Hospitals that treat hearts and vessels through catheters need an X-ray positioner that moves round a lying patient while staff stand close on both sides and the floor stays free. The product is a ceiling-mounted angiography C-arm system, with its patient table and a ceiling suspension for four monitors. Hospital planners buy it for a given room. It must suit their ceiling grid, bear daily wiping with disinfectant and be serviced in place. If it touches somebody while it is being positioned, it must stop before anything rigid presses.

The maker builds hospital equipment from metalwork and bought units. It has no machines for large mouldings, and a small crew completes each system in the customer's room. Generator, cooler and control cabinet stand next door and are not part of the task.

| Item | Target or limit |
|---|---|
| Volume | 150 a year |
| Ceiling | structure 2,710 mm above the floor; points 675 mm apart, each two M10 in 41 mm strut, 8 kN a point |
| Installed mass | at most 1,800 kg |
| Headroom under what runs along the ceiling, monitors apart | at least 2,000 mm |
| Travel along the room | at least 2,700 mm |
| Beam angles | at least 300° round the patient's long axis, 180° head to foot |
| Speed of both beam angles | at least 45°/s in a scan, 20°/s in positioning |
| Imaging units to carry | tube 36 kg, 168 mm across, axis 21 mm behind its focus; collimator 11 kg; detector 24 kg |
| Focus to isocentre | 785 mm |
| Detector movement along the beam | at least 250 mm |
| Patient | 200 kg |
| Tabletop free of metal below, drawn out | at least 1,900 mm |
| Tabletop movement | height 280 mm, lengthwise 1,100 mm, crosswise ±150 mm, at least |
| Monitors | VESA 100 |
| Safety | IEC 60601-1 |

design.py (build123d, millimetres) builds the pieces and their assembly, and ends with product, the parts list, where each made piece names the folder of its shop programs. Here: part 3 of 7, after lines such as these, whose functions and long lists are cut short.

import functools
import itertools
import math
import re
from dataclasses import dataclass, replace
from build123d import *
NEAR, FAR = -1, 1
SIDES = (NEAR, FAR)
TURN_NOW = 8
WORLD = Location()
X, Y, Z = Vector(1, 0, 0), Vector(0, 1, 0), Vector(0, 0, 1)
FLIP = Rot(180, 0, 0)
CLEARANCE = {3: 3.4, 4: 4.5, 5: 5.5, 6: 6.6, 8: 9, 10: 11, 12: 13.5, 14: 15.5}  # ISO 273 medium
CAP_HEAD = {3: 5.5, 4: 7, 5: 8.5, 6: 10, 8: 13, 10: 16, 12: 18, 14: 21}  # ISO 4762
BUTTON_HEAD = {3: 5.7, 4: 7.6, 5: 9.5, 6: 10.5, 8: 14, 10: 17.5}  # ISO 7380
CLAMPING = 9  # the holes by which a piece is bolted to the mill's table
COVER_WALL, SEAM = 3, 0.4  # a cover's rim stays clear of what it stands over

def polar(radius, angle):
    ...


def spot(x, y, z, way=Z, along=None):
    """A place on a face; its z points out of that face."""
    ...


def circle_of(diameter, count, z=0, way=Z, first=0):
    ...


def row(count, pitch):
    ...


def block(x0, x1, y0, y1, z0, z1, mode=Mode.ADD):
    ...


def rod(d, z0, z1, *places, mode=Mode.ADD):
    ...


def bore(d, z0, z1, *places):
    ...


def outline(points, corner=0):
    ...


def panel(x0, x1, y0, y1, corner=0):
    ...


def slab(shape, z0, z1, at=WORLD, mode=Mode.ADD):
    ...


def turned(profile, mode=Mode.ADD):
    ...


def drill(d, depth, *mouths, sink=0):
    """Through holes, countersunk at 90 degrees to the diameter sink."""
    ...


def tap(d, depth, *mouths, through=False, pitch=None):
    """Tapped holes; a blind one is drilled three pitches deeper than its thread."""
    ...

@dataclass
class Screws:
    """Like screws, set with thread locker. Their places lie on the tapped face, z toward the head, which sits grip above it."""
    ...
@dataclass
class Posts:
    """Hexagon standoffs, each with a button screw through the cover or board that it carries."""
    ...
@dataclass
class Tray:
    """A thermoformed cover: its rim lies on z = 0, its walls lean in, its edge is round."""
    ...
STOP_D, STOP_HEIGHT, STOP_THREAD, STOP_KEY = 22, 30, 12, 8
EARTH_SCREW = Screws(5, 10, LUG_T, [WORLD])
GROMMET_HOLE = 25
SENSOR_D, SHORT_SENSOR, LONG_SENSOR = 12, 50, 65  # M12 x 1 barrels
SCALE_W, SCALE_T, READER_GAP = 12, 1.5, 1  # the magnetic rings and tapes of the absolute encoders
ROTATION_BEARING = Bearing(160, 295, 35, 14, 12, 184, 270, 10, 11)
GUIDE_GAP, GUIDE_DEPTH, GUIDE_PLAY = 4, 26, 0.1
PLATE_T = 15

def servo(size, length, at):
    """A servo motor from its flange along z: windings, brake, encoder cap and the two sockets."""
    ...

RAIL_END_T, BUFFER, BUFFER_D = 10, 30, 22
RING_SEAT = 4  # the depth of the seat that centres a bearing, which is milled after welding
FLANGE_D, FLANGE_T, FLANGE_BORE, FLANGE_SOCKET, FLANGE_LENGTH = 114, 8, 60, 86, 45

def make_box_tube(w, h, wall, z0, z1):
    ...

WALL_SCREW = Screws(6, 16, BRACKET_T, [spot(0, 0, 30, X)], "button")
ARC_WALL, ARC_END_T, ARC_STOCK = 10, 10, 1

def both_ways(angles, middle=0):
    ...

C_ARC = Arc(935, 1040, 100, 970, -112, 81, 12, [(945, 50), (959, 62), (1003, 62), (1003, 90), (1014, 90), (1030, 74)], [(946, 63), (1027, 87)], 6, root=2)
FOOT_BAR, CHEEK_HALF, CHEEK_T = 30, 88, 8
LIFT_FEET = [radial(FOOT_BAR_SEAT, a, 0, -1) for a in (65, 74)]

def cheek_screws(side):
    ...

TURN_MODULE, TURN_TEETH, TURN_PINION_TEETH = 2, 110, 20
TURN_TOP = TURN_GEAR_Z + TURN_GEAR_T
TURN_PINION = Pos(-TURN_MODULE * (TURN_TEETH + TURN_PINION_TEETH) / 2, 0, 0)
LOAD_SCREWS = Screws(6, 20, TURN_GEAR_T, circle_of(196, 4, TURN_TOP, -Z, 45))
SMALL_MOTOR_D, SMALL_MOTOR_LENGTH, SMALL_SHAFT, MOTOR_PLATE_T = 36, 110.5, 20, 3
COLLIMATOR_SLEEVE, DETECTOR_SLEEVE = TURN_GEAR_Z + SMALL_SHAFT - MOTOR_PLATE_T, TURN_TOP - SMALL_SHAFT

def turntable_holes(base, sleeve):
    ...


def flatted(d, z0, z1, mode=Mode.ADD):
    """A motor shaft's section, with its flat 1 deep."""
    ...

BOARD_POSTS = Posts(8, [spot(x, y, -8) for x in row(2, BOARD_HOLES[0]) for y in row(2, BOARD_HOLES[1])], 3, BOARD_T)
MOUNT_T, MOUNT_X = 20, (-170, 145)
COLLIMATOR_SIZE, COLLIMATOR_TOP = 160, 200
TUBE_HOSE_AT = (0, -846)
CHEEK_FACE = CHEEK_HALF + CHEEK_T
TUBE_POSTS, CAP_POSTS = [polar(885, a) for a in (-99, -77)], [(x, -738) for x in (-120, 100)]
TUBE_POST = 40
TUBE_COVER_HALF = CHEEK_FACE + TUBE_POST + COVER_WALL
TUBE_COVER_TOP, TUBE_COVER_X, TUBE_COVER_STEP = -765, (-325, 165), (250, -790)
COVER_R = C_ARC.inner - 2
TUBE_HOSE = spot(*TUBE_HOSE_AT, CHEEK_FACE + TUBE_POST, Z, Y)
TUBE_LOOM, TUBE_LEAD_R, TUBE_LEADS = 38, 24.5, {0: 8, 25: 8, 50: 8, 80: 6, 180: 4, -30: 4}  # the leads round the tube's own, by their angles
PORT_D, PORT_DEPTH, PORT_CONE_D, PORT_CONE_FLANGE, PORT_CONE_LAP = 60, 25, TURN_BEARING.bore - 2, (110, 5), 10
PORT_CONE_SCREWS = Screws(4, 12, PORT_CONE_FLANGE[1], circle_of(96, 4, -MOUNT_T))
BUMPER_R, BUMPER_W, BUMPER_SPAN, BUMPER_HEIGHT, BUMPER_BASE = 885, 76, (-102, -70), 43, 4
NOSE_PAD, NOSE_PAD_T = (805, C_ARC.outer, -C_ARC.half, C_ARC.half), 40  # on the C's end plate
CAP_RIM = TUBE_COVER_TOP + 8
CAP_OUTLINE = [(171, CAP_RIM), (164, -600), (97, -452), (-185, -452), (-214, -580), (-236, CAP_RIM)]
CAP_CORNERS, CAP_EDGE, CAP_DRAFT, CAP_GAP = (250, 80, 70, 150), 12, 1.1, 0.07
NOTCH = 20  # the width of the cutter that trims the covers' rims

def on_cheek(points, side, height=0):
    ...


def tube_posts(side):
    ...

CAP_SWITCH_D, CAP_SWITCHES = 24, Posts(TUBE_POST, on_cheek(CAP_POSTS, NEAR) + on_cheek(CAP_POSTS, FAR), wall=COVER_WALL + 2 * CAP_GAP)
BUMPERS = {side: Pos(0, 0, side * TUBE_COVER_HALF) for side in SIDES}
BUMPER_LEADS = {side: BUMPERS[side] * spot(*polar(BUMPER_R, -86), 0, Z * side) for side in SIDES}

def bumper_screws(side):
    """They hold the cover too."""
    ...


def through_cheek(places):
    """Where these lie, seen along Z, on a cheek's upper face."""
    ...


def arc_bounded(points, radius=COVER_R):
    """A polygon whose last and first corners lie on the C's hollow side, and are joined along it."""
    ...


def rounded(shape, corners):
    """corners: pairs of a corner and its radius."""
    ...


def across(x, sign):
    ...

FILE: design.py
def make_port_cone():
    """Its bore passes the largest field, and takes up what strays."""
    foot, flange, top = 1 - MOUNT_T - PORT_DEPTH, PORT_CONE_FLANGE[1] - MOUNT_T, TURN_TOP + PORT_CONE_LAP - 1
    spigot, rim, barrel = PORT_D / 2 - 0.1, PORT_CONE_FLANGE[0] / 2, PORT_CONE_D / 2
    with BuildPart() as cone:
        turned([(14, foot), (spigot - 1, foot), (spigot, foot + 1), (spigot, -MOUNT_T), (rim, -MOUNT_T), (rim, flange), (barrel, flange),
                (barrel, top - 1), (barrel - 1, top), (barrel - 4, top)])
        PORT_CONE_SCREWS.clear()
    return cone.part


def make_strain_relief():
    """Its pressure plates and their screws are left off"""
    with BuildPart() as insert:
        rod(FLANGE_BORE + 0.08, 0, FLANGE_T)
        bore(TUBE_LOOM, 0, FLANGE_T)
        for angle, d in TUBE_LEADS.items():
            bore(d, 0, FLANGE_T, Pos(*polar(TUBE_LEAD_R, angle)))
    return insert.part


def make_collimator():
    half = COLLIMATOR_SIZE / 2
    with BuildPart() as collimator:
        slab(panel(-half, half, -half, half, 20), TURN_TOP, COLLIMATOR_TOP)
        turned([(92, COLLIMATOR_TOP), (110, COLLIMATOR_TOP - 42), (110, COLLIMATOR_TOP)], Mode.SUBTRACT)
        slab(panel(-65, 65, -65, 65, 5), COLLIMATOR_TOP - 4, COLLIMATOR_TOP, mode=Mode.SUBTRACT)
        bore(PORT_CONE_D + 4, TURN_TOP, TURN_TOP + PORT_CONE_LAP)
        bore(6, -12, 0, *LOAD_SCREWS.places)
    return collimator.part


def notch(paths, depth):
    """Where a cover's wall is trimmed from its rim: the cutter's paths, as two points, or three on an arc."""
    for path in paths:
        with BuildSketch(mode=Mode.PRIVATE) as slot:
            SlotArc(Edge.make_line(*path) if len(path) == 2 else Edge.make_three_point_arc(*path), NOTCH)
        extrude(slot.sketch, depth, both=True, mode=Mode.SUBTRACT)


def along_c(a0, a1):
    return [polar(COVER_R - 4, a) for a in (a0, (a0 + a1) / 2, a1)]


TUBE_NOTCHES = [(C_ARC.half + 1, [along_c(-108.6, -65)]), (CHEEK_FACE + 14, [[(-200, TUBE_COVER_TOP - 4), (140, TUBE_COVER_TOP - 4)]]),
                (4, [[(TUBE_COVER_X[0] + x, -819) for x in (-8, 8)]])]


def tube_tray():
    nose = math.sqrt(COVER_R ** 2 - TUBE_COVER_STEP[1] ** 2), TUBE_COVER_STEP[1]
    corners = [nose, TUBE_COVER_STEP, (TUBE_COVER_X[1], TUBE_COVER_TOP), (TUBE_COVER_X[0], TUBE_COVER_TOP), across(TUBE_COVER_X[0], -1)]
    return Tray(rounded(arc_bounded(corners), zip(corners, (22, 100, 100, 22, 22))), TUBE_COVER_HALF, 12)


def make_half_cover(tray, side, notches, posts):
    with BuildPart() as cover:
        add(tray.shell(side))
        for depth, paths in notches:
            notch(paths, depth)
        posts.screws.clear()
    return cover.part


def make_tube_cover(side):
    with BuildPart() as cover:
        add(make_half_cover(tube_tray(), side, TUBE_NOTCHES, tube_posts(side)))
        drill(10, COVER_WALL, BUMPER_LEADS[side])
        if side == FAR:
            drill(FLANGE_D + 4, COVER_WALL, TUBE_HOSE * Pos(0, 0, COVER_WALL))
    return cover.part


def make_tube_bumper(side):
    """Foam on a stiff base, with a switching mat in it; it gives 30."""
    with BuildPart() as bumper:
        with BuildSketch():
            SlotArc(Edge.make_three_point_arc(*[polar(BUMPER_R, a) for a in (BUMPER_SPAN[0], sum(BUMPER_SPAN) / 2, BUMPER_SPAN[1])]), BUMPER_W)
        extrude(amount=side * BUMPER_HEIGHT)
        fillet(bumper.edges().group_by(Axis.Z)[0 if side == NEAR else -1], 28)
        bumper_screws(side).clear(BUMPER_BASE, at=BUMPERS[side].inverse())
        bore(BUTTON_HEAD[6] + 2, 0, BUMPER_HEIGHT, *bumper_screws(side).seats(BUMPERS[side].inverse()))
        if side == FAR:
            bore(FLANGE_D + 6, 0, BUMPER_HEIGHT, Pos(*TUBE_HOSE_AT))
    return bumper.part


def make_nose_pad():
    with BuildPart() as pad:
        slab(panel(*NOSE_PAD, 35), ARC_END_T, ARC_END_T + NOSE_PAD_T)
        fillet(pad.edges().group_by(Axis.Z)[-1], 28)
    return pad.part


def make_cap_switch():
    """A tip on a preloaded spring in a boot: pushed any way, it lifts off its contacts."""
    r = CAP_SWITCH_D / 2
    with BuildPart() as switch:
        turned([(0, 0), (r, 0), (r, 15), (r - 3, 17), (r - 1, 20), (r - 4, 23), (r - 2, 26), (r - 5, 29), (r - 5, TUBE_POST), (0, TUBE_POST)])
        rod(CAP_SWITCHES.d, -CAP_SWITCHES.studs.length, 0)
        bore(CAP_SWITCHES.d, TUBE_POST - 12, TUBE_POST)
    return switch.part


def cap_body(inset=0):
    """It runs on below its rim."""
    foot = TUBE_COVER_TOP - 30
    shape = rounded(outline([(CAP_OUTLINE[0][0], foot), *CAP_OUTLINE[1:-1], (CAP_OUTLINE[-1][0], foot)]), zip(CAP_OUTLINE[1:-1], CAP_CORNERS))
    with BuildPart() as body:
        extrude(offset(shape, -inset, mode=Mode.PRIVATE) if inset else shape, TUBE_COVER_HALF + 5, both=True)
        for side in SIDES:
            flank = spot(0, CAP_POSTS[0][1], side * (TUBE_COVER_HALF + CAP_GAP - inset), Z * side + Y * math.tan(math.radians(CAP_DRAFT)))
            split(bisect_by=Plane(flank), keep=Keep.BOTTOM)
        fillet(body.edges().filter_by(lambda e: abs(e.center().Z) > 1 and e.center().Y > foot + 10), CAP_EDGE - inset)
    return body.part


def make_collimator_cap():
    with BuildPart() as cap:
        add(cap_body())
        add(cap_body(COVER_WALL), mode=Mode.SUBTRACT)
        split(bisect_by=Plane.XZ.offset(-CAP_RIM), keep=Keep.BOTTOM)
        CAP_SWITCHES.screws.clear(COVER_WALL + 1)
    return cap.part


# ---------------------------------------------------------------- profile rail guides of detector lift and table

@dataclass
class Guide:
    """A rail on z = 0, along x, and its blocks."""

    width: int
    height: int
    length: int
    top: int
    block_width: int
    block_length: float
    gap: float
    holes: int
    screw: int
    sink: float
    pitch: int = 60

    @property
    def rail_screws(self):
        return Screws(self.screw, 20 if self.screw == 4 else 25, self.height - self.sink, [spot(x, 0, 0) for x in row((self.length - 20) // self.pitch + 1, self.pitch)])

    @property
    def block_screws(self):
        return Screws(self.screw, PLATE_T + self.screw + 1, PLATE_T, [spot(x, y, self.top) for x in row(2, self.holes) for y in row(2, self.holes)])

    def section(self, play=0):
        w, h = self.width / 2 + play, self.height + play
        half = [(w, 0), (w, 0.4 * h), (0.75 * w, 0.55 * h), (w, 0.7 * h), (w, h)]
        return outline(half + [(-y, z) for y, z in half[::-1]])


LIFT_GUIDE = Guide(15, 15, 440, 28, 34, 61.4, 4.3, 26, 4, 5.3)
TABLE_GUIDE = Guide(23, 22, 520, 40, 48, 84, 5.5, 35, 6, 9)  # balls, 36 kN a block at rest
TOP_GUIDE = replace(TABLE_GUIDE, length=1880)
POST_GUIDE = replace(TABLE_GUIDE, length=525, block_length=98, pitch=30)  # rollers, 57 kN a block at rest


def make_guide_rail(guide):
    with BuildPart() as rail:
        extrude(Plane.YZ * guide.section(), guide.length / 2, both=True)
        guide.rail_screws.clear()
        bore(CAP_HEAD[guide.screw] + 1, 0, guide.sink, *guide.rail_screws.seats(WORLD))
    return rail.part


def make_guide_block(guide, head=0):
    """head: the length of a read head on its end, for a rail with a scale in it."""
    with BuildPart() as carriage:
        block(-guide.block_length / 2, guide.block_length / 2, -guide.block_width / 2, guide.block_width / 2, guide.gap, guide.top)
        if head:
            block(0, guide.block_length / 2 + head, 2 - guide.block_width / 2, guide.block_width / 2 - 2, guide.gap, guide.top - 4)
        extrude(Plane.YZ * guide.section(0.02), guide.length, both=True, mode=Mode.SUBTRACT)
        bore(guide.screw, -guide.screw - 2, 0, *guide.block_screws.places)
    return carriage.part


# ---------------------------------------------------------------- detector lift and detector

LIFT_STROKE = 300
SHELF_T, SHELF_X = 15, (-160, 115)
DETECTOR_BASE = spot(0, 538, 0, -Y, X)
DETECTOR_TURN = DETECTOR_BASE * Rot(0, 0, TURN_NOW)
RAM_X, RAM_Y, RAM_HALF = (95, 95 + PLATE_T), (DETECTOR_BASE.position.Y + SHELF_T, 996), 80
LIFT_RAIL_Z, LIFT_BLOCK_Y = 55, (590, 654)
LIFT_RAILS = [spot(RAM_X[1], RAM_Y[1] - LIFT_GUIDE.length / 2, side * LIFT_RAIL_Z, X, Y) for side in SIDES]
LIFT_BLOCKS = {side: [spot(RAM_X[1], y, side * LIFT_RAIL_Z, X, Y) for y in LIFT_BLOCK_Y] for side in SIDES}
LIFT_FRONT = RAM_X[1] + LIFT_GUIDE.top
LIFT_FLOOR, LIFT_FLOOR_BACK = (541, 561), 285
BRACKET_Y, BRACKET_INSIDE = (LIFT_FLOOR[1] + 1, 690), 34
# Tr16 x 3: with a lead angle of 3.8 degrees it holds the detector by itself if the belt breaks, and a second nut catches a worn one
LEAD_SCREW = spot(180, LIFT_FLOOR[1], 0, Y, X)
LIFT_MOTOR, LIFT_TAKE_UP = LEAD_SCREW * Pos(62, 0, 0), 4  # the centres of a belt T5-250, and the slots in which the motor tensions it
LIFT_SERVO = (60, 150)
SCREW_D, SCREW_LEAD, SCREW_JOURNAL, NUT_LENGTH, NUT_FLANGE, ARM_T = 16, 3, 10, 42, 10, 20
NUT_TOP = LIFT_STROKE + NUT_LENGTH
SUPPORT_D, SUPPORT_W = 30, 14.3  # 3200 double-row bearing
RETAINER_D, RETAINER_T = 56, 3  # it holds the bearing in its seat when the detector stands under the table
SUPPORT_Z = (-RETAINER_T - SUPPORT_W, -RETAINER_T)
RETAINER_SCREWS = Screws(4, 10, RETAINER_T, circle_of(42, 4, -RETAINER_T, Z, 45), "sunk")
LOCK_NUT = spot(0, 0, SUPPORT_Z[0] - 0.05, -Z)  # M10 x 1
LIFT_PULLEYS, LIFT_PULLEY_Z, LIFT_BELT_T = {"screw": 46.9, "motor": 31}, (-38, -23), 2.2  # T5, 30 and 20 teeth
LIFT_SHAFTS, MOTOR_SEAT = {"screw": 8, "motor": 14}, (50, 4)
LIFT_SET_SCREWS = {on: spot(d / 2 - 1 + 8, 0, sum(LIFT_PULLEY_Z) / 2, X) for on, d in LIFT_SHAFTS.items()}  # M4 x 8, on the flats
NUT_SCREWS = Screws(5, 25, NUT_FLANGE, [spot(*polar(19, a), NUT_TOP - NUT_FLANGE) for a in (45, 135, 225, 315)])
ARM_SCREWS = Screws(8, 35, PLATE_T, [spot(RAM_X[1] - LEAD_SCREW.position.X, y, NUT_TOP - NUT_FLANGE - ARM_T / 2, -X) for y in (-16, 16)], "sunk")
SHELF_SCREWS = Screws(8, 35, SHELF_T, [spot(sum(RAM_X) / 2, y, -SHELF_T) for y in row(4, 44)], "sunk")
LIFT_MOTOR_SCREWS = Screws(5, 30, LIFT_FLOOR[1] - LIFT_FLOOR[0], circle_of(70, 4, 0, -Z, 45), "button")
LIFT_SWITCHES = [spot(165, LIFT_FLOOR[1] + NUT_TOP - NUT_FLANGE - down, -CHEEK_FACE) for down in (2, LIFT_STROKE + ARM_T - 2)]  # the nut's arm trips each 2 before the end
LIFT_BOARD = spot(285, 745, CHEEK_HALF - BOARD_POSTS.height, -Z, X)
LIFT_PASSAGE = (235, 815)
LIFT_POST, LIFT_POSTS = 15, [(185, 760), (295, 625), (375, 785)]
LIFT_COVER = [(SHELF_X[1] + 4, 517), (283, 517), (385, 650)]
LIFT_COVER_HEEL = 60.4
LIFT_CABLE = (Vector(LIFT_COVER[1]) + Vector(LIFT_COVER[2]) * 2) / 3
HOOD_POSTS = Posts(25, [spot(-60, y, -SHELF_T, -Z) for y in (-72, 72)])
HOOD_X, HOOD_HALF, HOOD_RIM, HOOD_BUMP = (-194, RAM_X[0] - 1), 120, TURN_TOP, (80, -108)
SHEET, SHEET_CORNER = 1.5, 14  # of the ram's cover and the gear's guard
RAM_POSTS = Posts(25, [spot(RAM_X[0], y, z, -X) for y in (620, 960) for z in (-45, 45)], wall=SHEET)
RAM_COVER_X, RAM_COVER_Y = (RAM_X[0] - RAM_POSTS.height - SHEET, 126), (RAM_Y[0] + HOOD_POSTS.height + COVER_WALL + 1, RAM_Y[1])
RAM_COVER_HALF = RAM_HALF + 0.5 + SHEET
RAM_PASSAGE, HOOD_PASSAGE = spot(RAM_X[1], 909, 18, X), spot(81, 0, -SHELF_T - HOOD_POSTS.height - COVER_WALL, -Z)  # for the turn motor's cable
GEAR_GUARD_X, GEAR_GUARD_HALF = (70, SHELF_X[1] + SHEET), 112
# Behind the ram a flat bellows closes the rails in, from the lift's floor to an angle on the ram's foot
ANGLE, ANGLE_T, ANGLE_Y = (35, 45), 2, 506
LIFT_BELLOWS, LIFT_BELLOWS_SIZE = spot(RAM_COVER_X[1] + 1, ANGLE_Y + ANGLE_T, 0, X, Y), (LIFT_FLOOR[0] - ANGLE_Y - ANGLE_T, 2 * RAM_COVER_HALF, 24, 10)
GEAR_GUARD_SCREWS = Screws(4, 12, SHEET + ANGLE_T, [spot(SHELF_X[1], y, -SHELF_T / 2, X) for y in (-44, 44)], "button")

# The ram runs in a fixed hood, which its top never leaves, so that screw and board stay shut in at every stroke
LIFT_HOOD, LIFT_HOOD_RIM = spot(LIFT_FRONT - COVER_WALL, 0, 0, -X, Y), [(610, 118), (925, 118), (1012, 88)]
LIFT_HOOD_Y, LIFT_HOOD_POST, SPOT_FACE = (640, 880), 80, (10, 0.5)
LIFT_HOOD_POSTS = Posts(LIFT_HOOD_POST, [spot(LIFT_FRONT, y, side * (CHEEK_HALF + CHEEK_T / 2), -X) for side in SIDES for y in LIFT_HOOD_Y], 4, COVER_WALL - SPOT_FACE[1])


def lift_posts(side):
    return Posts(LIFT_POST, on_cheek(LIFT_POSTS, side))


def floor_screws(side):
    return Screws(8, 25, CHEEK_T, [spot(x, sum(LIFT_FLOOR) / 2, side * CHEEK_HALF, Z * side) for x in (175, 220, 265)], "button")


def bracket_screws(side):
    return Screws(6, 20, CHEEK_T, [spot(LIFT_FRONT + PLATE_T / 2, sum(LIFT_BLOCK_Y) / 2 + y, side * CHEEK_HALF, Z * side) for y in row(3, 48)], "button")


def make_lift_cheek():
    corners = [across(LIFT_FRONT, 1), (LIFT_FRONT, LIFT_FLOOR[0]), (LIFT_FLOOR_BACK, LIFT_FLOOR[0]), (372, 655), polar(COVER_R, 62.8)]
    with BuildPart() as cheek:
        slab(rounded(arc_bounded(corners), [(corner, 6) for corner in corners]), 0, CHEEK_T)
        bore(40, 0, CHEEK_T, Pos(*LIFT_PASSAGE))
        drill(CLEARANCE[10], CHEEK_T, *through_cheek(cheek_screws(FAR).seats(*LIFT_FEET)))
        drill(CLEARANCE[8], CHEEK_T, *through_cheek(floor_screws(FAR).places))
        drill(CLEARANCE[6], CHEEK_T, *through_cheek(bracket_screws(FAR).places))
        tap(6, CHEEK_T, *through_cheek(on_cheek(LIFT_POSTS, FAR)), through=True)
        tap(3, CHEEK_T, *through_cheek(BOARD_POSTS.studs.seats(LIFT_BOARD)), through=True)
        tap(SENSOR_D, CHEEK_T, *through_cheek(LIFT_SWITCHES), through=True, pitch=1)
        tap(LIFT_HOOD_POSTS.d, 8, *[spot(LIFT_FRONT, y, CHEEK_T / 2, -X) for y in LIFT_HOOD_Y])
    return cheek.part


def motor_slots(width, places):
    with BuildSketch() as slots:
        with Locations(*[(place.position.X, place.position.Y) for place in places]):
            SlotCenterToCenter(LIFT_TAKE_UP, width)
    return slots.sketch


def make_lift_floor():
    thick = LIFT_MOTOR_SCREWS.grip
    with BuildPart() as floor:
        block(LIFT_FRONT, LIFT_FLOOR_BACK, *LIFT_FLOOR, -CHEEK_HALF, CHEEK_HALF)
        bore(SUPPORT_D, *SUPPORT_Z, LEAD_SCREW)
        bore(RETAINER_D + 0.6, -RETAINER_T, 0, LEAD_SCREW)
        RETAINER_SCREWS.tap(at=LEAD_SCREW)
        drill(24, thick, LEAD_SCREW, LIFT_MOTOR)
        slab(motor_slots(MOTOR_SEAT[0], [WORLD]), -MOTOR_SEAT[1], 0, LIFT_MOTOR, Mode.SUBTRACT)
        slab(motor_slots(CLEARANCE[5], LIFT_MOTOR_SCREWS.places), -thick, 0, LIFT_MOTOR, Mode.SUBTRACT)
        for side in SIDES:
            floor_screws(side).tap()
    return floor.part


def other_side(y):
    return Pos(0, 2 * y, 0) * FLIP


def make_guide_bracket():
    middle = sum(LIFT_BLOCK_Y) / 2
    with BuildPart() as bracket:
        block(LIFT_FRONT, LIFT_FRONT + PLATE_T, BRACKET_Y[0], 2 * middle - BRACKET_Y[0], BRACKET_INSIDE, CHEEK_HALF)
        for at in LIFT_BLOCKS[FAR]:
            LIFT_GUIDE.block_screws.clear(at=at)
        bracket_screws(FAR).tap()
    return bracket.part


def make_lift_ram():
    with BuildPart() as ram:
        block(*RAM_X, *RAM_Y, -RAM_HALF, RAM_HALF)
        for rail in LIFT_RAILS:
            LIFT_GUIDE.rail_screws.tap(PLATE_T, rail)
        ARM_SCREWS.clear(at=LEAD_SCREW)
        SHELF_SCREWS.tap(at=DETECTOR_BASE)
        RAM_POSTS.studs.tap(PLATE_T)
        drill(12, PLATE_T, RAM_PASSAGE)
    return ram.part


def sheet_channel(web, tips, half):
    """The section of a U of sheet, whose web lies at x = web."""
    toward = math.copysign(1, tips - web)
    with BuildSketch() as section:
        for inset, mode in ((0, Mode.ADD), (SHEET, Mode.SUBTRACT)):
            add(panel(web + toward * inset, tips + toward * 50, inset - half, half - inset, SHEET_CORNER - inset), mode=mode)
        add(panel(web, tips, -half, half), mode=Mode.INTERSECT)
    return section.sketch


def make_ram_cover():
    """It makes a smooth column of the lowered ram, hides its rails from the front and the sides, and holds the turn motor's cable."""
    with BuildPart() as cover:
        slab(sheet_channel(*RAM_COVER_X, RAM_COVER_HALF), *RAM_COVER_Y, spot(0, 0, 0, Y, X))
        RAM_POSTS.screws.clear()
    return cover.part


def make_gear_guard():
    """It closes the shelf hood's open end."""
    with BuildPart() as guard:
        slab(sheet_channel(*GEAR_GUARD_X[::-1], GEAR_GUARD_HALF), -SHELF_T, HOOD_RIM)
        GEAR_GUARD_SCREWS.clear()
    return guard.part


def make_bellows_angle():
    with BuildPart() as angle:
        legs = [(0, 0), (ANGLE[0], 0), (ANGLE[0], ANGLE_T), (ANGLE_T, ANGLE_T), (ANGLE_T, ANGLE[1]), (0, ANGLE[1])]
        slab(Pos(GEAR_GUARD_X[1], ANGLE_Y) * outline(legs), -RAM_COVER_HALF, RAM_COVER_HALF)
        GEAR_GUARD_SCREWS.clear(ANGLE_T, at=DETECTOR_BASE)
    return angle.part


def make_nut_arm():
    top = NUT_TOP - NUT_FLANGE
    with BuildPart() as arm:
        with BuildSketch(Plane.XY.offset(top - ARM_T)) as shape:
            add(panel(RAM_X[1] - LEAD_SCREW.position.X, 26, -28, 28))
            fillet(shape.vertices().group_by(Axis.X)[-1], 10)
            Circle(14.2, mode=Mode.SUBTRACT)
        extrude(amount=ARM_T)
        NUT_SCREWS.tap(ARM_T)
        ARM_SCREWS.tap()
    return arm.part


def make_lead_screw():
    with BuildPart() as screw:
        rod(SCREW_D, SUPPORT_Z[1], NUT_TOP)
        rod(24, NUT_TOP, NUT_TOP + 7)  # the collar that ends the stroke
        rod(SCREW_JOURNAL, LIFT_PULLEY_Z[1], 0)
        flatted(LIFT_SHAFTS["screw"], *LIFT_PULLEY_Z)
    return screw.part


def make_lead_nut():
    with BuildPart() as nut:
        rod(28, LIFT_STROKE, NUT_TOP)
        rod(48, NUT_TOP - NUT_FLANGE, NUT_TOP)
        bore(SCREW_D + 0.1, 0, NUT_TOP)
        NUT_SCREWS.clear()
    return nut.part


def make_support_bearing():
    with BuildPart() as bearing:
        rod(SUPPORT_D + 0.02, *SUPPORT_Z)
        bore(SCREW_JOURNAL + 0.03, *SUPPORT_Z)
    return bearing.part


def make_bearing_retainer():
    with BuildPart() as retainer:
        rod(RETAINER_D, -RETAINER_T, 0)
        bore(24, -RETAINER_T, 0)
        RETAINER_SCREWS.clear()
    return retainer.part


def make_lift_pulley(on):
    """Only the motor's has flanges, so that the belt goes on over the other."""
    with BuildPart() as pulley:
        rod(LIFT_PULLEYS[on], *LIFT_PULLEY_Z)
        if on == "motor":
            rod(LIFT_PULLEYS[on] + 5, 0, 1, *[Pos(0, 0, z) for z in (LIFT_PULLEY_Z[0], LIFT_PULLEY_Z[1] - 1)])
        bore(LIFT_SHAFTS[on] + 0.02, *LIFT_PULLEY_Z)
        bore(4, -8, LIFT_PULLEYS[on], LIFT_SET_SCREWS[on])
    return pulley.part


def make_lift_belt():
    span, (large, small) = LIFT_MOTOR.position.X - LEAD_SCREW.position.X, LIFT_PULLEYS.values()
    leaves = math.degrees(math.acos((large - small) / 2 / span))
    with BuildPart() as belt:
        for grow, mode in ((LIFT_BELT_T, Mode.ADD), (0.05, Mode.SUBTRACT)):
            at = lambda x, d, a: Vector(x, 0) + polar(d / 2 + grow, a)
            with BuildSketch(Plane.XY.offset(sum(LIFT_PULLEY_Z) / 2)):
                with BuildLine():
                    ThreePointArc(*[at(0, large, a) for a in (leaves, 180, -leaves)])
                    ThreePointArc(*[at(span, small, a) for a in (leaves, 0, -leaves)])
                    for a in (leaves, -leaves):
                        Line(at(0, large, a), at(span, small, a))
                make_face()
            extrude(amount=6, both=True, mode=mode)
    return belt.part


def make_lift_motor():
    with BuildPart() as case:
        servo(*LIFT_SERVO, WORLD)
        rod(MOTOR_SEAT[0] - 0.04, -3, 0)
        bore(LIFT_SHAFTS["motor"] + 0.1, -3, 60)
        bore(30.2, 9.9, 50.1)
        bore(5, -12, 0, *LIFT_MOTOR_SCREWS.places)
    return case.part


def make_lift_motor_shaft():
    with BuildPart() as shaft:
        rod(LIFT_SHAFTS["motor"], LIFT_PULLEY_Z[1], 59)
        rod(30, 10, 50)
        flatted(LIFT_SHAFTS["motor"], *LIFT_PULLEY_Z)
    return shaft.part


def make_detector_shelf():
    with BuildPart() as shelf:
        with BuildSketch(Plane.XY.offset(-SHELF_T)) as shape:
            add(panel(*SHELF_X, -CHEEK_HALF, CHEEK_HALF))
            fillet(shape.vertices().group_by(Axis.X)[0], 40)
        extrude(amount=SHELF_T)
        turntable_holes(SHELF_T, DETECTOR_SLEEVE)
        bore(SMALL_MOTOR_D + 4, -SHELF_T, 0, TURN_PINION)
        SHELF_SCREWS.clear()
        HOOD_POSTS.studs.tap(SHELF_T)
        GEAR_GUARD_SCREWS.tap()
    return shelf.part


SHELF_HOOD = Pos(0, 0, HOOD_RIM)


def shelf_hood_body(inset=0, skirt=0):
    """A tray, with a bump over the motor; it runs on past its open end."""
    tray = Tray(panel(HOOD_X[0], HOOD_X[1] + 75, -HOOD_HALF, HOOD_HALF, 70), HOOD_RIM + SHELF_T + HOOD_POSTS.height + COVER_WALL, 22)
    bump = Tray(TURN_PINION * centred((HOOD_BUMP[0], HOOD_BUMP[0]), HOOD_BUMP[0] / 2 - 1), HOOD_RIM - HOOD_BUMP[1], 24)
    with BuildPart() as body:
        add(tray.solid(inset, skirt))
        add(bump.solid(inset, skirt))
        mirror(about=Plane.XY, mode=Mode.REPLACE)
    return body.part


def make_shelf_hood():
    with BuildPart() as hood:
        add(shelf_hood_body())
        add(shelf_hood_body(COVER_WALL, 1), mode=Mode.SUBTRACT)
        split(bisect_by=Plane.YZ.offset(HOOD_X[1]), keep=Keep.BOTTOM)
        HOOD_POSTS.screws.clear(at=SHELF_HOOD.inverse())
        drill(12, COVER_WALL, SHELF_HOOD.inverse() * HOOD_PASSAGE)
    return hood.part


LIFT_NOTCHES = [(C_ARC.half + 1, [along_c(62.5, 82.6)]),
                (RAM_COVER_HALF + 2, [[(RAM_X[1] + 11, LIFT_COVER[0][1] - 5), (RAM_X[1] + 11, 925)], [(x, LIFT_COVER[0][1] + 3) for x in (RAM_X[1] + 11, 145)]]),
                (CHEEK_FACE + 2, [[(x, y) for x in (RAM_X[1] + 6, RAM_X[1] + 16)] for y in LIFT_HOOD_Y]),
                (NOTCH / 2, [[tuple(LIFT_CABLE + Vector(polar(way, -37.5)))[:2] for way in (-8, 8)]])]


def lift_tray():
    corners = [across(LIFT_COVER[0][0], 1), *LIFT_COVER, polar(COVER_R, LIFT_COVER_HEEL)]
    return Tray(rounded(arc_bounded(corners), zip(corners, (18, 18, 40, 300, 18))), CHEEK_FACE + LIFT_POST + COVER_WALL, 10)


def make_lift_cover(side):
    return make_half_cover(lift_tray(), side, LIFT_NOTCHES, lift_posts(side))


LIFT_HOOD_NOTCHES = [(depth, [[(LIFT_HOOD_RIM[0][0] + 6, side * half) for side in SIDES]]) for depth, half in ((71, 77), (17, 112))]  # for the ram, and for the covers


def lift_hood_tray():
    return Tray(outline(LIFT_HOOD_RIM + [(y, -z) for y, z in LIFT_HOOD_RIM[::-1]], 18), LIFT_HOOD_POST, 10)


def make_lift_hood():
    with BuildPart() as hood:
        add(lift_hood_tray().shell())
        for depth, paths in LIFT_HOOD_NOTCHES:
            notch(paths, depth)
        bore(SPOT_FACE[0], 0, SPOT_FACE[1], *LIFT_HOOD_POSTS.screws.seats(LIFT_HOOD.inverse()))
        LIFT_HOOD_POSTS.screws.clear(at=LIFT_HOOD.inverse())
    return hood.part


# The detector, in its turntable's frame
PANEL, PANEL_Z, PANEL_CORNER = (380, 440), (TURN_TOP + 5, 140), 30  # field 296 x 382
CASE, CASE_CORNER, CASE_EDGE, GUARD_EDGE = (440, 500), 50, 22, 18
# Guard and hood both ride on the safety edge and touch nothing else, so a touch anywhere presses it. They give 30 along the ray, where the lift stops in 8,
# and 17 sideways, where rotation and orbit stop in 12.
SAFETY_EDGE_Z, SAFETY_EDGE_BASE, DETECTOR_FACE = (108, 150), 6, 173
DETECTOR_HOOD, DETECTOR_GUARD = Pos(0, 0, SAFETY_EDGE_Z[0]), Pos(0, 0, SAFETY_EDGE_Z[1])
HOOD_LIFT, HOOD_GIVE = 0.5, 20  # the hood's room over the panel's back, and round the turntable
KEYPAD = (150, 36)


def on_hood_wall(angle, along, rise):
    """A place on the hood's leaning wall; angle: the way that the wall faces."""
    out = CASE[angle // 90 % 2] / 2
    return DETECTOR_HOOD * Rot(0, 0, angle) * Pos(out, along, 0) * Rot(0, 3, 0) * spot(0, 0, -rise, X, Y)


KEYPADS = [on_hood_wall(0, 0, 26), on_hood_wall(90, 0, 26), on_hood_wall(270, 0, 26)]
DETECTOR_CABLE = on_hood_wall(0, 130, 26)


def centred(size, corner):
    return panel(-size[0] / 2, size[0] / 2, -size[1] / 2, size[1] / 2, corner)


def make_flat_detector():
    with BuildPart() as detector:
        slab(centred(PANEL, PANEL_CORNER), *PANEL_Z)
        fillet(detector.edges().group_by(Axis.Z)[0], HOOD_GIVE)
        rod(TURN_MODULE * TURN_TEETH - 6, TURN_TOP, PANEL_Z[0])
        bore(6, -12, 0, *LOAD_SCREWS.places)
    return detector.part


def hood_tray():
    return Tray(centred(CASE, CASE_CORNER), SAFETY_EDGE_Z[0] - PANEL_Z[0] + HOOD_LIFT + COVER_WALL, CASE_EDGE)


HOOD_OPENING = TURN_MODULE * TURN_TEETH + 2 * HOOD_GIVE


def make_detector_hood():
    with BuildPart() as hood:
        add(hood_tray().shell(NEAR, seam=0))
        bore(HOOD_OPENING, -100, 0)
        drill(22, COVER_WALL + 1, DETECTOR_HOOD.inverse() * DETECTOR_CABLE)
        drill(8, COVER_WALL + 1, *[DETECTOR_HOOD.inverse() * keypad for keypad in KEYPADS])  # for the keypads' tails
    return hood.part


def guard_tray():
    return Tray(centred(CASE, CASE_CORNER), DETECTOR_FACE - SAFETY_EDGE_Z[1], GUARD_EDGE)


def make_detector_guard():
    return guard_tray().shell(seam=0)


def make_safety_edge():
    with BuildPart() as edge:
        slab(centred([size + 8 for size in CASE], CASE_CORNER + 4), *SAFETY_EDGE_Z)
        fillet(edge.edges().filter_by(Plane.XY), 4)
        slab(centred(PANEL, PANEL_CORNER), *SAFETY_EDGE_Z, mode=Mode.SUBTRACT)
        slab(centred([size + 24 for size in PANEL], PANEL_CORNER + 12), SAFETY_EDGE_Z[0] + SAFETY_EDGE_BASE, SAFETY_EDGE_Z[1], mode=Mode.SUBTRACT)
    return edge.part


def make_keypad():
    with BuildPart() as keypad:
        slab(centred(KEYPAD, 5), 0, 1.5)
        rod(14, 0, 2.5, *[Pos(x, y) for x in row(5, 28) for y in row(2, 17)])
    return keypad.part


# ---------------------------------------------------------------- patient table; its frame stands on the floor, on the pivot

TABLE = Pos(1310, 0, 0)
TABLE_LIFT_RANGE, TABLE_PIVOT_RANGE, TABLE_CROSS_RANGE = (-190, 135), 120, 175
FLOOR_PLATE, FLOOR_T = (-250, 310, -240, 240), 25
ANCHORS = Screws(12, 80, FLOOR_T, [spot(x, y, 0) for x in (-215, 275) for y in (-205, 205)] + [spot(275, y, 0) for y in (-70, 70)], "sunk")  # M12, set on site
PIVOT_SHIM, TURRET, TURRET_BORE, TURRET_T = 5, 330, 232, 20
PIVOT_Z = FLOOR_T + PIVOT_SHIM
TURRET_Z = PIVOT_Z + ROTATION_BEARING.width
TURRET_UNDERSIDE = TURRET_Z - RING_SEAT
RING_GRIP = ROTATION_BEARING.width - ROTATION_BEARING.sink
PIVOT_INNER_SCREWS = Screws(10, 45, RING_GRIP + PIVOT_SHIM, ROTATION_BEARING.inner_places(FLOOR_T))
PIVOT_OUTER_SCREWS = Screws(10, 40, RING_GRIP, ROTATION_BEARING.outer_places(TURRET_Z, -Z))
POST, POST_WALL, POST_Z, POST_CAP_T = 260, 10, (TURRET_UNDERSIDE + TURRET_T, 595), 10
POST_TOP = POST_Z[1] + POST_CAP_T
POST_CAP_SCREWS = Screws(6, 25, POST_CAP_T, [spot(x, y, POST_Z[1]) for x in row(2, POST - POST_WALL) for y in (-70, 70)], "sunk")
ACTUATOR_SCREWS = Screws(8, 25, POST_CAP_T, circle_of(100, 4, POST_Z[1], Z, 45), "sunk")
ACTUATOR_ROD, ACTUATOR_PISTON, ACTUATOR_FOOT = 40, (380, 420), 150
RAIL_SEAT, BLOCK_SEAT, SEAT_PLAY = 2, 5, 0.04  # milled grooves, whose sides take the patient's moment off the screws
# With the top right out the patient bears 9.3 kN on each of the lift's eight blocks, and 12.7 under chest compression
POST_RAIL_X, POST_BLOCK_Z = (-55, 55), (321, 423)
POST_RAILS = {side: [spot(x, side * (POST / 2 - RAIL_SEAT), POST_Z[0] + 1 + POST_GUIDE.length / 2, Y * side, Z) for x in POST_RAIL_X] for side in SIDES}
POST_BLOCKS = {side: [spot(x, side * (POST / 2 - RAIL_SEAT), z, Y * side, Z) for x in POST_RAIL_X for z in POST_BLOCK_Z] for side in SIDES}
LEG_HALF, LEG_Y, LEG_T, LEG_FOOT = 110, POST / 2 - RAIL_SEAT + POST_GUIDE.top - BLOCK_SEAT, PLATE_T + BLOCK_SEAT, 277
LEG_GROOVE_TOP, RIB_X, RIB_Y, RIB_DEPTH = 490, (-160, 480), 205, (42, 18)
HEAD_X, HEAD_HALF, HEAD_Z = (-190, 510), 260, (800, 820)
# The legs are screwed to seats that are milled after the ribs are welded. Their screws have 0.75 of play each way, and are tightened last with the head
# on the post, so that each leg stands where its four blocks put it. The patient's moment pulls one screw with 7 kN at most
LEG_SEAT = 1
LEG_TOP = HEAD_Z[0] + LEG_SEAT
LEG_SCREWS = Screws(12, 45, HEAD_Z[1] - LEG_TOP, [spot(x, LEG_Y + LEG_T / 2, LEG_TOP) for x in both_ways((62, 88))])
# A seal round the head plate makes a gutter in the head's cover, which drains outward; the cables come up through a grommet
GUTTER_Z, GUTTER_SQUEEZE, DRAIN_D, HEAD_PASSAGE = (HEAD_Z[0] + 2, HEAD_Z[1] - 6), 2.5, 8, Pos(220, -70, HEAD_Z[1])
DRAINS = [spot(x, side * (HEAD_HALF + 17), GUTTER_Z[1] + DRAIN_D / 2, Y * side) for side in SIDES for x in (HEAD_X[0] + 70, HEAD_X[1] - 70)]
ROD_SCREW = Screws(12, 45, HEAD_Z[1] - HEAD_Z[0], [spot(0, 0, HEAD_Z[0])])
CROSS_X, CROSS_BLOCK_Y = (-130, 430), 43
CROSS_RAILS = [spot(x, 0, HEAD_Z[1] - RAIL_SEAT, Z, Y) for x in CROSS_X]
CROSS_BLOCKS = [rail * Pos(y, 0, 0) for rail in CROSS_RAILS for y in (-CROSS_BLOCK_Y, CROSS_BLOCK_Y)]
SADDLE_X, SADDLE_HALF, SADDLE_Z = (-170, 470), 215, HEAD_Z[1] - RAIL_SEAT + TABLE_GUIDE.top
SADDLE_TOP = SADDLE_Z + PLATE_T
CROSS_STOP = spot(30, 0, SADDLE_Z, -Z)  # its lane lies clear of the cables' loop
CROSS_STOPS = [spot(CROSS_STOP.position.X, side * (TABLE_CROSS_RANGE + STOP_D), HEAD_Z[1]) for side in SIDES]
MAGNET, MAGNET_H = (150, 32), SADDLE_Z - HEAD_Z[1]  # two on each slide, 400 N of friction together
CROSS_MAGNETS = [spot(322, y, SADDLE_Z, -Z, X) for y in (-26, 26)]
MAGNET_SCREWS = Screws(6, 25, PLATE_T, [spot(x, 0, 0, -Z) for x in (-50, 50)], "sunk")
SADDLE_PASSAGE = (120, -60)
CROSS_READER = spot(-40, -50, HEAD_Z[1] + SCALE_T + READER_GAP)
HEAD_EARTH, SADDLE_EARTH = spot(160, -130, HEAD_Z[0], -Z, X), spot(60, -60, SADDLE_TOP, Z, X)
PIVOT_STOP_R = 170
PIVOT_STOP = spot(*polar(PIVOT_STOP_R, 45), TURRET_UNDERSIDE, -Z)
PIVOT_STOPS = [spot(*polar(PIVOT_STOP_R, 45 + end * (TABLE_PIVOT_RANGE + 2 * math.degrees(math.asin(STOP_D / 2 / PIVOT_STOP_R)))), FLOOR_T) for end in (-1, 1)]
PIVOT_SCALE_R = 195
PIVOT_READER = spot(*polar(PIVOT_SCALE_R, 135), FLOOR_T + SCALE_T + READER_GAP)
PIVOT_BRAKE_D, PIVOT_BRAKE_BORE, PIVOT_BRAKE_TEETH, FLOOR_BORE = 150, 110, 45, 60  # a tooth brake in the bearing's bore
BRAKE_PLATE, BRAKE_PLATE_T, BRAKE_LEAD = (236, 220), 8, spot(*polar(65, 150), POST_Z[0])
BRAKE_RING_SCREWS = Screws(10, 30, 10, circle_of(86, 6, FLOOR_T))
BRAKE_COIL_SCREWS = Screws(8, 20, BRAKE_PLATE_T, circle_of(130, 6, POST_Z[0]))
BRAKE_PLATE_SCREWS = Screws(8, 20, BRAKE_PLATE_T, [spot(x, y, POST_Z[0]) for x in (-108, 108) for y in (-70, 70)])
POST_EARTH = spot(POST / 2, 60, 290, X, -Z)
POST_PASSAGES = [spot(POST / 2, y, 150, X) for y in (-60, 60)]
# The board is clamped by its foot end to a carriage, which runs in a frame on the saddle: 2260 of it are free of metal.
# With the top right out the frame's two bars bear 70 MPa, and 95 under chest compression.
# Its free end runs on a roller in the frame's front, which takes 2.9 kN of the patient with the top home and 6.5 at most, and keeps it 2 over the frame.
TOP_RAIL, TOP_RAIL_X, TOP_RUN_X = (40, 65), (-590, 1480), (-510, 1400)  # the run lies between two stop bars
TOP_RAIL_LENGTH, TOP_MIDDLE, TOP_RAIL_INSIDE = TOP_RAIL_X[1] - TOP_RAIL_X[0], sum(TOP_RAIL_X) / 2, SADDLE_HALF - TOP_RAIL[0]
TOP_RAIL_AXIS, TOP_RAIL_Y = SADDLE_TOP + 28, SADDLE_HALF - TOP_RAIL[0] / 2
TOP_GUIDES = {side: spot(TOP_MIDDLE, side * (TOP_RAIL_INSIDE + RAIL_SEAT), TOP_RAIL_AXIS, Y * -side, X) for side in SIDES}
TOP_ENDS = [spot(TOP_MIDDLE + end * TOP_RAIL_LENGTH / 2, 0, TOP_RAIL_AXIS, X * end, Y * end) for end in (-1, 1)]
TOP_END_SCREWS = Screws(8, 25, RAIL_END_T, [spot(side * TOP_RAIL_Y, z, 0) for side in SIDES for z in (-13, 22)])
STOP_BAR, TOP_STOPS = 20, [spot(x, 0, TOP_RAIL_AXIS, X * end, Y * end) for end, x in zip((-1, 1), TOP_RUN_X)]
STOP_BAR_SCREWS = Screws(8, 55, TOP_RAIL[0] - RAIL_SEAT, [spot(side * (TOP_RAIL_INSIDE + RAIL_SEAT), 0, STOP_BAR / 2, X * side) for side in SIDES], "sunk")
FRAME_SHEET = 2
FRAME_FLOORS = {"front": (TOP_RAIL_X[0], SADDLE_X[0] - 1), "rear": (SADDLE_X[1] + 1, TOP_RAIL_X[1])}
BOARD_Z, MATTRESS_T = (SADDLE_TOP + TOP_RAIL[1] + 2, 985), 55
BOARD_ROLLER_D = 50
BOARD_ROLLER = spot(TOP_RAIL_X[0] + 32, 0, BOARD_Z[0] - GUIDE_PLAY - BOARD_ROLLER_D / 2, Y, X)
BOARD_ROLLER_SCREWS = Screws(12, 65, TOP_RAIL[0], [spot(0, 0, side * TOP_RAIL_INSIDE, Z * side) for side in SIDES], "sunk")
TOP_CARRIAGE_X, TOP_CARRIAGE_HALF, TOP_CARRIAGE_Z = (620, 1220), 165, BOARD_Z[0] - PLATE_T  # it rests on its blocks' shoulders
TOP_CHEEK_Y, TOP_BLOCK_X = TOP_RAIL_INSIDE + RAIL_SEAT - TOP_GUIDE.top, 250
TOP_SHIM = 1  # the cheeks are faced after welding, and each block's shim is peeled to the frame's measured width
TOP_CHEEKS = {FAR: WORLD, NEAR: Pos(sum(TOP_CARRIAGE_X), 0, 0) * Rot(0, 0, 180)}
TOP_BLOCKS = {side: [rail * Pos(sum(TOP_CARRIAGE_X) / 2 + x - TOP_MIDDLE, 0, 0) for x in (-TOP_BLOCK_X, TOP_BLOCK_X)] for side, rail in TOP_GUIDES.items()}
TOP_READER, READER_LEAD = 45, 28
READER_PASSAGE = spot(sum(TOP_CARRIAGE_X) / 2 + TOP_BLOCK_X - TOP_GUIDE.block_length / 2 - TOP_READER - READER_LEAD, TOP_CHEEK_Y - TOP_SHIM, TOP_RAIL_AXIS, Y)  # for the read head's cable
TOP_BUFFERS = [spot(side * (TOP_CHEEK_Y - PLATE_T / 2), 0, 0, -Z) for side in SIDES]
TABLE_LONG_RANGE = (TOP_RUN_X[0] + BUFFER - TOP_CARRIAGE_X[0], TOP_RUN_X[1] - BUFFER - TOP_CARRIAGE_X[1])
# Behind the board a flat bellows roofs the frame, and sheds what is spilt over its sides
TOP_BELLOWS, TOP_BELLOWS_SIZE = Pos(TOP_CARRIAGE_X[1], 0, SADDLE_TOP + TOP_RAIL[1]), (TOP_RAIL_X[1] + RAIL_END_T - TOP_CARRIAGE_X[1], 2 * SADDLE_HALF + 6, 30, 30)
LONG_MAGNETS = [spot(sum(TOP_CARRIAGE_X) / 2 + x, 0, TOP_CARRIAGE_Z, -Z, X) for x in (-80, 80)]
TOP_EARTH = spot(760, -80, TOP_CARRIAGE_Z, -Z, -X)
BRAKE_BAR = (40, TOP_CARRIAGE_Z - MAGNET_H - SADDLE_TOP)
BRAKE_BAR_SCREWS = Screws(6, 25, RAIL_END_T, [spot(x, SADDLE_TOP + BRAKE_BAR[1] / 2 - TOP_RAIL_AXIS, 0) for x in (-11, 11)])
BOARD_PLAN = [(-1640, 125), (-1380, 125), (-1250, 230), (-150, 230), (-100, 260), (TOP_CARRIAGE_X[1], 260)]
BOARD_SCREWS = Screws(8, 60, BOARD_Z[1] - BOARD_Z[0], [spot(sum(TOP_CARRIAGE_X) / 2 + x, y, BOARD_Z[0]) for x in (-260, -200, 200, 260) for y in (-100, 100)], "sunk")
SIDE_RAIL, SIDE_RAIL_LENGTH, SIDE_RAIL_SLEEVE = (25, 10), 1400, 25  # the 25 x 10 accessory rail
SIDE_RAILS = {side: Pos(TOP_MIDDLE, side * SADDLE_HALF, TOP_RAIL_AXIS + 7) * Rot(0, 0, 90 - 90 * side) for side in SIDES}
SIDE_RAIL_SCREWS = Screws(8, 50, SIDE_RAIL_SLEEVE + SIDE_RAIL[1], [spot(x, 0, 0, Y) for x in row(4, 440)], "sunk")
CONSOLES = [SIDE_RAILS[NEAR] * Rot(0, 0, 180) * Pos(x - TOP_MIDDLE, -SIDE_RAIL_SLEEVE, 0) for x in (90, 400, 790)]
CONSOLE_HALF = 130
CONSOLE_BUTTON = spot(90, -115, 5, -Y)  # stop, back-off and release, one in each console
# The leads leave by the consoles' ends, over the rim of the head's cover, and hang down only beyond that cover's end
BUTTON_LEAD, BUS_LEAD = spot(90, -80, 5, X), spot(CONSOLE_HALF, -50, -10, X)
BACKUP, BACKUP_SIZE = spot(-POST / 2, 0, 230, -X, Z), (160, 150, 48)  # it frees the table's brakes when the mains fail
BACKUP_SCREWS = Screws(5, 12, 2, [spot(x, y, 0) for x in (-88, 88) for y in (-50, 50)])
BACKUP_PASSAGES = [spot(end * POST / 2, -97, 200, X * end) for end in (-1, 1)]
EARTH_PIN = TOP_ENDS[1] * spot(-70, 0, RAIL_END_T)  # DIN 42801, for the room's equipotential lead
PEDESTAL_POST, PEDESTAL_HALF, PEDESTAL_Z, PEDESTAL_SHEET, PEDESTAL_CORNER = 55, 200, (FLOOR_T + 5, 385), 1.5, 30
PEDESTAL_POSTS = Posts(PEDESTAL_POST, [spot(POST / 2, y, z, X) for y in (-80, 80) for z in (120, 340)], wall=PEDESTAL_SHEET)
PEDESTAL_OUTLETS = [spot(POST / 2 + PEDESTAL_POST + PEDESTAL_SHEET, y, 110, X) for y in row(3, 40)]
BOTH_ENDS = (WORLD, Rot(0, 0, 180))
COLLAR_Z, COLLAR_PLAN = (380, 500), (-198, 320, -225, 225)
COLLAR_BRACKETS = [spot(end * POST / 2, y, COLLAR_Z[1] - COVER_WALL, -Z, X * end) for end in (-1, 1) for y in (-80, 80)]
HEAD_POSTS = Posts(45, [spot(x, y, HEAD_Z[0], -Z) for x in (HEAD_X[0] + 25, HEAD_X[1] - 25) for y in (-235, 235)])
HEAD_COVER = Pos(0, 0, SADDLE_Z - 3)
HEAD_COVER_Z = HEAD_Z[0] - HEAD_POSTS.height - COVER_WALL
BELLOWS_PLAN, BELLOWS_FOLDS, BELLOWS_DEPTH = (-178, 298, -205, 205), 12, 15
TABLE_BOARD = spot(POST / 2 + BOARD_POSTS.height, 0, 230, X, Y)
FOOT_SWITCH = spot(1720, -440, 0, Z, Vector(polar(1, -15)))


def make_floor_plate():
    with BuildPart() as plate:
        slab(panel(*FLOOR_PLATE, 40), 0, FLOOR_T)
        bore(FLOOR_BORE, 0, FLOOR_T)
        ANCHORS.clear()
        PIVOT_INNER_SCREWS.tap(FLOOR_T)
        BRAKE_RING_SCREWS.tap(FLOOR_T)
        tap(STOP_THREAD, FLOOR_T, *PIVOT_STOPS, through=True)
    return plate.part


def make_pivot_shim():
    with BuildPart() as shim:
        rod(220, FLOOR_T, PIVOT_Z)
        bore(ROTATION_BEARING.bore, FLOOR_T, PIVOT_Z)
        PIVOT_INNER_SCREWS.clear(PIVOT_SHIM, PIVOT_SHIM)
    return shim.part


def make_turret_plate():
    with BuildPart() as plate:
        slab(centred((TURRET, TURRET), 25), TURRET_UNDERSIDE, POST_Z[0])
        bore(TURRET_BORE, TURRET_UNDERSIDE, POST_Z[0])
        bore(ROTATION_BEARING.outside + 0.1, TURRET_UNDERSIDE, TURRET_Z)
        PIVOT_OUTER_SCREWS.tap(TURRET_T - RING_SEAT)
        BRAKE_PLATE_SCREWS.tap(TURRET_T - RING_SEAT)
        tap(STOP_THREAD, TURRET_T, PIVOT_STOP, through=True)
        tap(SENSOR_D, TURRET_T, PIVOT_READER * Pos(0, 0, POST_Z[0] - PIVOT_READER.position.Z), through=True, pitch=1)
        drill(CLAMPING, TURRET_T, *[spot(x, y, POST_Z[0]) for x in (-150, 150) for y in (-85, 85)])
    return plate.part


def make_pivot_brake_ring():
    with BuildPart() as ring:
        rod(PIVOT_BRAKE_D, FLOOR_T, PIVOT_BRAKE_TEETH)
        rod(PIVOT_BRAKE_BORE - 0.1, FLOOR_T, PIVOT_BRAKE_TEETH + 15)  # the spigot that keeps both halves centred while they are screwed down
        bore(PIVOT_BRAKE_BORE - 6, FLOOR_T + BRAKE_RING_SCREWS.grip, POST_Z[0])
        bore(FLOOR_BORE, FLOOR_T, PIVOT_BRAKE_TEETH)
        BRAKE_RING_SCREWS.clear()
    return ring.part


def make_pivot_brake():
    with BuildPart() as coil:
        rod(PIVOT_BRAKE_D, PIVOT_BRAKE_TEETH, POST_Z[0])
        bore(PIVOT_BRAKE_BORE, PIVOT_BRAKE_TEETH, POST_Z[0])
        bore(8, -15, 0, *BRAKE_COIL_SCREWS.places)
    return coil.part


def make_brake_plate():
    top = POST_Z[0] + BRAKE_PLATE_T
    with BuildPart() as plate:
        slab(centred(BRAKE_PLATE, 15), POST_Z[0], top)
        bore(PIVOT_BRAKE_BORE - 4, POST_Z[0], top)
        bore(10, 0, BRAKE_PLATE_T, BRAKE_LEAD)
        BRAKE_COIL_SCREWS.clear()
        BRAKE_PLATE_SCREWS.clear()
    return plate.part


def rail_seat(rail, guide=TABLE_GUIDE):
    half = (guide.width + SEAT_PLAY) / 2
    slab(panel(-guide.length, guide.length, -half, half), 0, RAIL_SEAT, rail, Mode.SUBTRACT)


def make_table_post():
    with BuildPart() as post:
        add(make_box_tube(POST, POST, POST_WALL, *POST_Z))
        POST_CAP_SCREWS.tap()
        for rail in POST_RAILS[NEAR] + POST_RAILS[FAR]:
            rail_seat(rail)
            POST_GUIDE.rail_screws.tap(POST_WALL - RAIL_SEAT, rail)
        for end in BOTH_ENDS:
            PEDESTAL_POSTS.studs.tap(POST_WALL, end)
        for bracket in COLLAR_BRACKETS:
            WALL_SCREW.tap(POST_WALL, bracket)
        BOARD_POSTS.studs.tap(POST_WALL, TABLE_BOARD)
        EARTH_SCREW.tap(POST_WALL, POST_EARTH)
        BACKUP_SCREWS.tap(POST_WALL, BACKUP)
        drill(24, POST_WALL, *POST_PASSAGES)  # for the cables
        drill(12, POST_WALL, *BACKUP_PASSAGES)
        drill(CLAMPING, POST_WALL, *[spot(0, side * POST / 2, z, Y * side) for side in SIDES for z in (140, 280, 400, 540)])
    return post.part


def make_post_cap():
    with BuildPart() as cap:
        slab(centred((POST, POST - 2 * RAIL_SEAT - 2), 2 * POST_WALL), POST_Z[1], POST_TOP)
        bore(ACTUATOR_ROD + 10, POST_Z[1], POST_TOP)
        POST_CAP_SCREWS.clear()
        ACTUATOR_SCREWS.clear()
    return cap.part

def make_actuator():
    with BuildPart() as case:
        rod(75, ACTUATOR_FOOT, POST_Z[1])
        rod(120, POST_Z[1] - 18, POST_Z[1])
        slab(panel(-42, 112, -42, 42, 20), ACTUATOR_FOOT - 45, ACTUATOR_FOOT)
        servo(70, 190, spot(76, 0, ACTUATOR_FOOT))
        bore(ACTUATOR_ROD + 0.1, ACTUATOR_PISTON[1], POST_Z[1])
        bore(60.2, ACTUATOR_PISTON[0] + TABLE_LIFT_RANGE[0], ACTUATOR_PISTON[1] + TABLE_LIFT_RANGE[1])
        bore(8, -18, 0, *ACTUATOR_SCREWS.places)
    return case.part


def make_actuator_rod():
    with BuildPart() as ram:
        rod(ACTUATOR_ROD, ACTUATOR_PISTON[1], HEAD_Z[0])
        rod(60, *ACTUATOR_PISTON)
        bore(12, -30, 0, *ROD_SCREW.places)
    return ram.part


LEG_FACE = spot(0, LEG_Y, 0, -Y, X)


def leg_groove(x):
    half = (POST_GUIDE.block_width + SEAT_PLAY) / 2
    return panel(x - half, x + half, LEG_FOOT - 30, LEG_GROOVE_TOP, 11)


def leg_plate(stock=0):
    with BuildPart() as plate:
        with BuildSketch(Plane.XZ.offset(-LEG_Y - LEG_T)) as shape:
            add(panel(-LEG_HALF, LEG_HALF, LEG_FOOT, LEG_TOP + stock))
            fillet(shape.vertices().group_by(Axis.Y)[0], 30)
        extrude(amount=LEG_T)
    return plate.part


def make_table_leg():
    with BuildPart() as leg:
        add(leg_plate())
        for x in POST_RAIL_X:
            slab(leg_groove(x), 0, BLOCK_SEAT, LEG_FACE * Pos(0, 0, -BLOCK_SEAT), Mode.SUBTRACT)
        for at in POST_BLOCKS[FAR]:
            POST_GUIDE.block_screws.clear(at=at)
        LEG_SCREWS.tap()
        drill(CLAMPING, LEG_T, *[spot(0, LEG_Y, z, -Y) for z in (310, 450, 600, 740)])
    return leg.part


def make_head_rib():
    with BuildPart() as rib:
        top, deep, shallow = HEAD_Z[0], *[HEAD_Z[0] - depth for depth in RIB_DEPTH]
        shape = outline([(RIB_X[0], top), (RIB_X[0], shallow), (-LEG_HALF, deep), (LEG_HALF, deep), (RIB_X[1], shallow), (RIB_X[1], top)])
        extrude(Plane.XZ * shape, LEG_T / 2, both=True)
    return rib.part


def head_plan():
    return panel(*HEAD_X, -HEAD_HALF, HEAD_HALF, 25)


def leg_seat():
    return panel(-LEG_HALF - 12, LEG_HALF + 12, LEG_Y - 4, LEG_Y + LEG_T + 4, 11)


def make_head_plate():
    with BuildPart() as plate:
        slab(head_plan(), *HEAD_Z)
        for end in BOTH_ENDS:
            slab(leg_seat(), HEAD_Z[0], LEG_TOP, end, Mode.SUBTRACT)
            LEG_SCREWS.clear(at=end)
        ROD_SCREW.clear()
        for rail in CROSS_RAILS:
            rail_seat(rail)
            TABLE_GUIDE.rail_screws.tap(ROD_SCREW.grip - RAIL_SEAT, rail)
        tap(STOP_THREAD, ROD_SCREW.grip, *CROSS_STOPS, through=True)
        HEAD_POSTS.studs.tap(ROD_SCREW.grip)
        EARTH_SCREW.tap(at=HEAD_EARTH)
        bore(GROMMET_HOLE, -ROD_SCREW.grip, 0, HEAD_PASSAGE)
    return plate.part


def make_cross_tape():
    at = CROSS_READER.position
    with BuildPart() as tape:
        block(at.X - SCALE_W / 2, at.X + SCALE_W / 2, at.Y - TABLE_CROSS_RANGE - 20, at.Y + TABLE_CROSS_RANGE + 20, HEAD_Z[1], HEAD_Z[1] + SCALE_T)
    return tape.part


def frame_screws(*sides):
    return Screws(10, 40, PLATE_T, [spot(x, side * TOP_RAIL_Y, SADDLE_TOP, -Z) for side in sides for x in (-155, -95, 145, 325, 385, 445)], "sunk")


def frame_floor_screws(which, *sides):
    start, end = FRAME_FLOORS[which]
    along = [(start + end) / 2 + x for x in row(*{"front": (3, 180), "rear": (3, 460)}[which])]
    return Screws(5, 12, FRAME_SHEET, [spot(x, side * TOP_RAIL_Y, SADDLE_TOP, -Z) for side in sides for x in along], "button")


def make_saddle():
    with BuildPart() as saddle:
        slab(panel(*SADDLE_X, -SADDLE_HALF, SADDLE_HALF, 3), SADDLE_Z, SADDLE_TOP)
        for at in CROSS_BLOCKS:
            TABLE_GUIDE.block_screws.clear(at=at)
        for magnet in CROSS_MAGNETS:
            MAGNET_SCREWS.clear(at=magnet)
        frame_screws(*SIDES).clear()
        tap(STOP_THREAD, PLATE_T, CROSS_STOP, through=True)
        tap(SENSOR_D, PLATE_T, CROSS_READER * Pos(0, 0, SADDLE_TOP - CROSS_READER.position.Z), through=True, pitch=1)
        EARTH_SCREW.tap(PLATE_T, SADDLE_EARTH)
        bore(24, SADDLE_Z, SADDLE_TOP, Pos(*SADDLE_PASSAGE), WORLD)  # for the cables, and for the screw of the actuator's rod
    return saddle.part


def make_frame_floor(which):
    with BuildPart() as floor:
        slab(panel(*FRAME_FLOORS[which], -SADDLE_HALF, SADDLE_HALF, 3), SADDLE_TOP - FRAME_SHEET, SADDLE_TOP)
        frame_floor_screws(which, *SIDES).clear()
    return floor.part


def make_top_carriage():
    with BuildPart() as plate:
        slab(panel(*TOP_CARRIAGE_X, -TOP_CARRIAGE_HALF, TOP_CARRIAGE_HALF, 10), TOP_CARRIAGE_Z, BOARD_Z[0])
        BOARD_SCREWS.tap(PLATE_T)
        for magnet in LONG_MAGNETS:
            MAGNET_SCREWS.clear(at=magnet)
        EARTH_SCREW.tap(PLATE_T, TOP_EARTH)
    return plate.part


def make_top_cheek():
    with BuildPart() as cheek:
        block(*TOP_CARRIAGE_X, TOP_CHEEK_Y - PLATE_T, TOP_CHEEK_Y - TOP_SHIM, SADDLE_TOP + 2, TOP_CARRIAGE_Z)
        for at in TOP_BLOCKS[FAR]:
            TOP_GUIDE.block_screws.clear(PLATE_T - TOP_SHIM, at=at)
        drill(10, PLATE_T - TOP_SHIM, READER_PASSAGE)
    return cheek.part


def make_block_shim():
    with BuildPart() as shim:
        slab(centred((60, TOP_GUIDE.block_width - 1), 2), TOP_GUIDE.top, TOP_GUIDE.top + TOP_SHIM)
        TOP_GUIDE.block_screws.clear()
    return shim.part
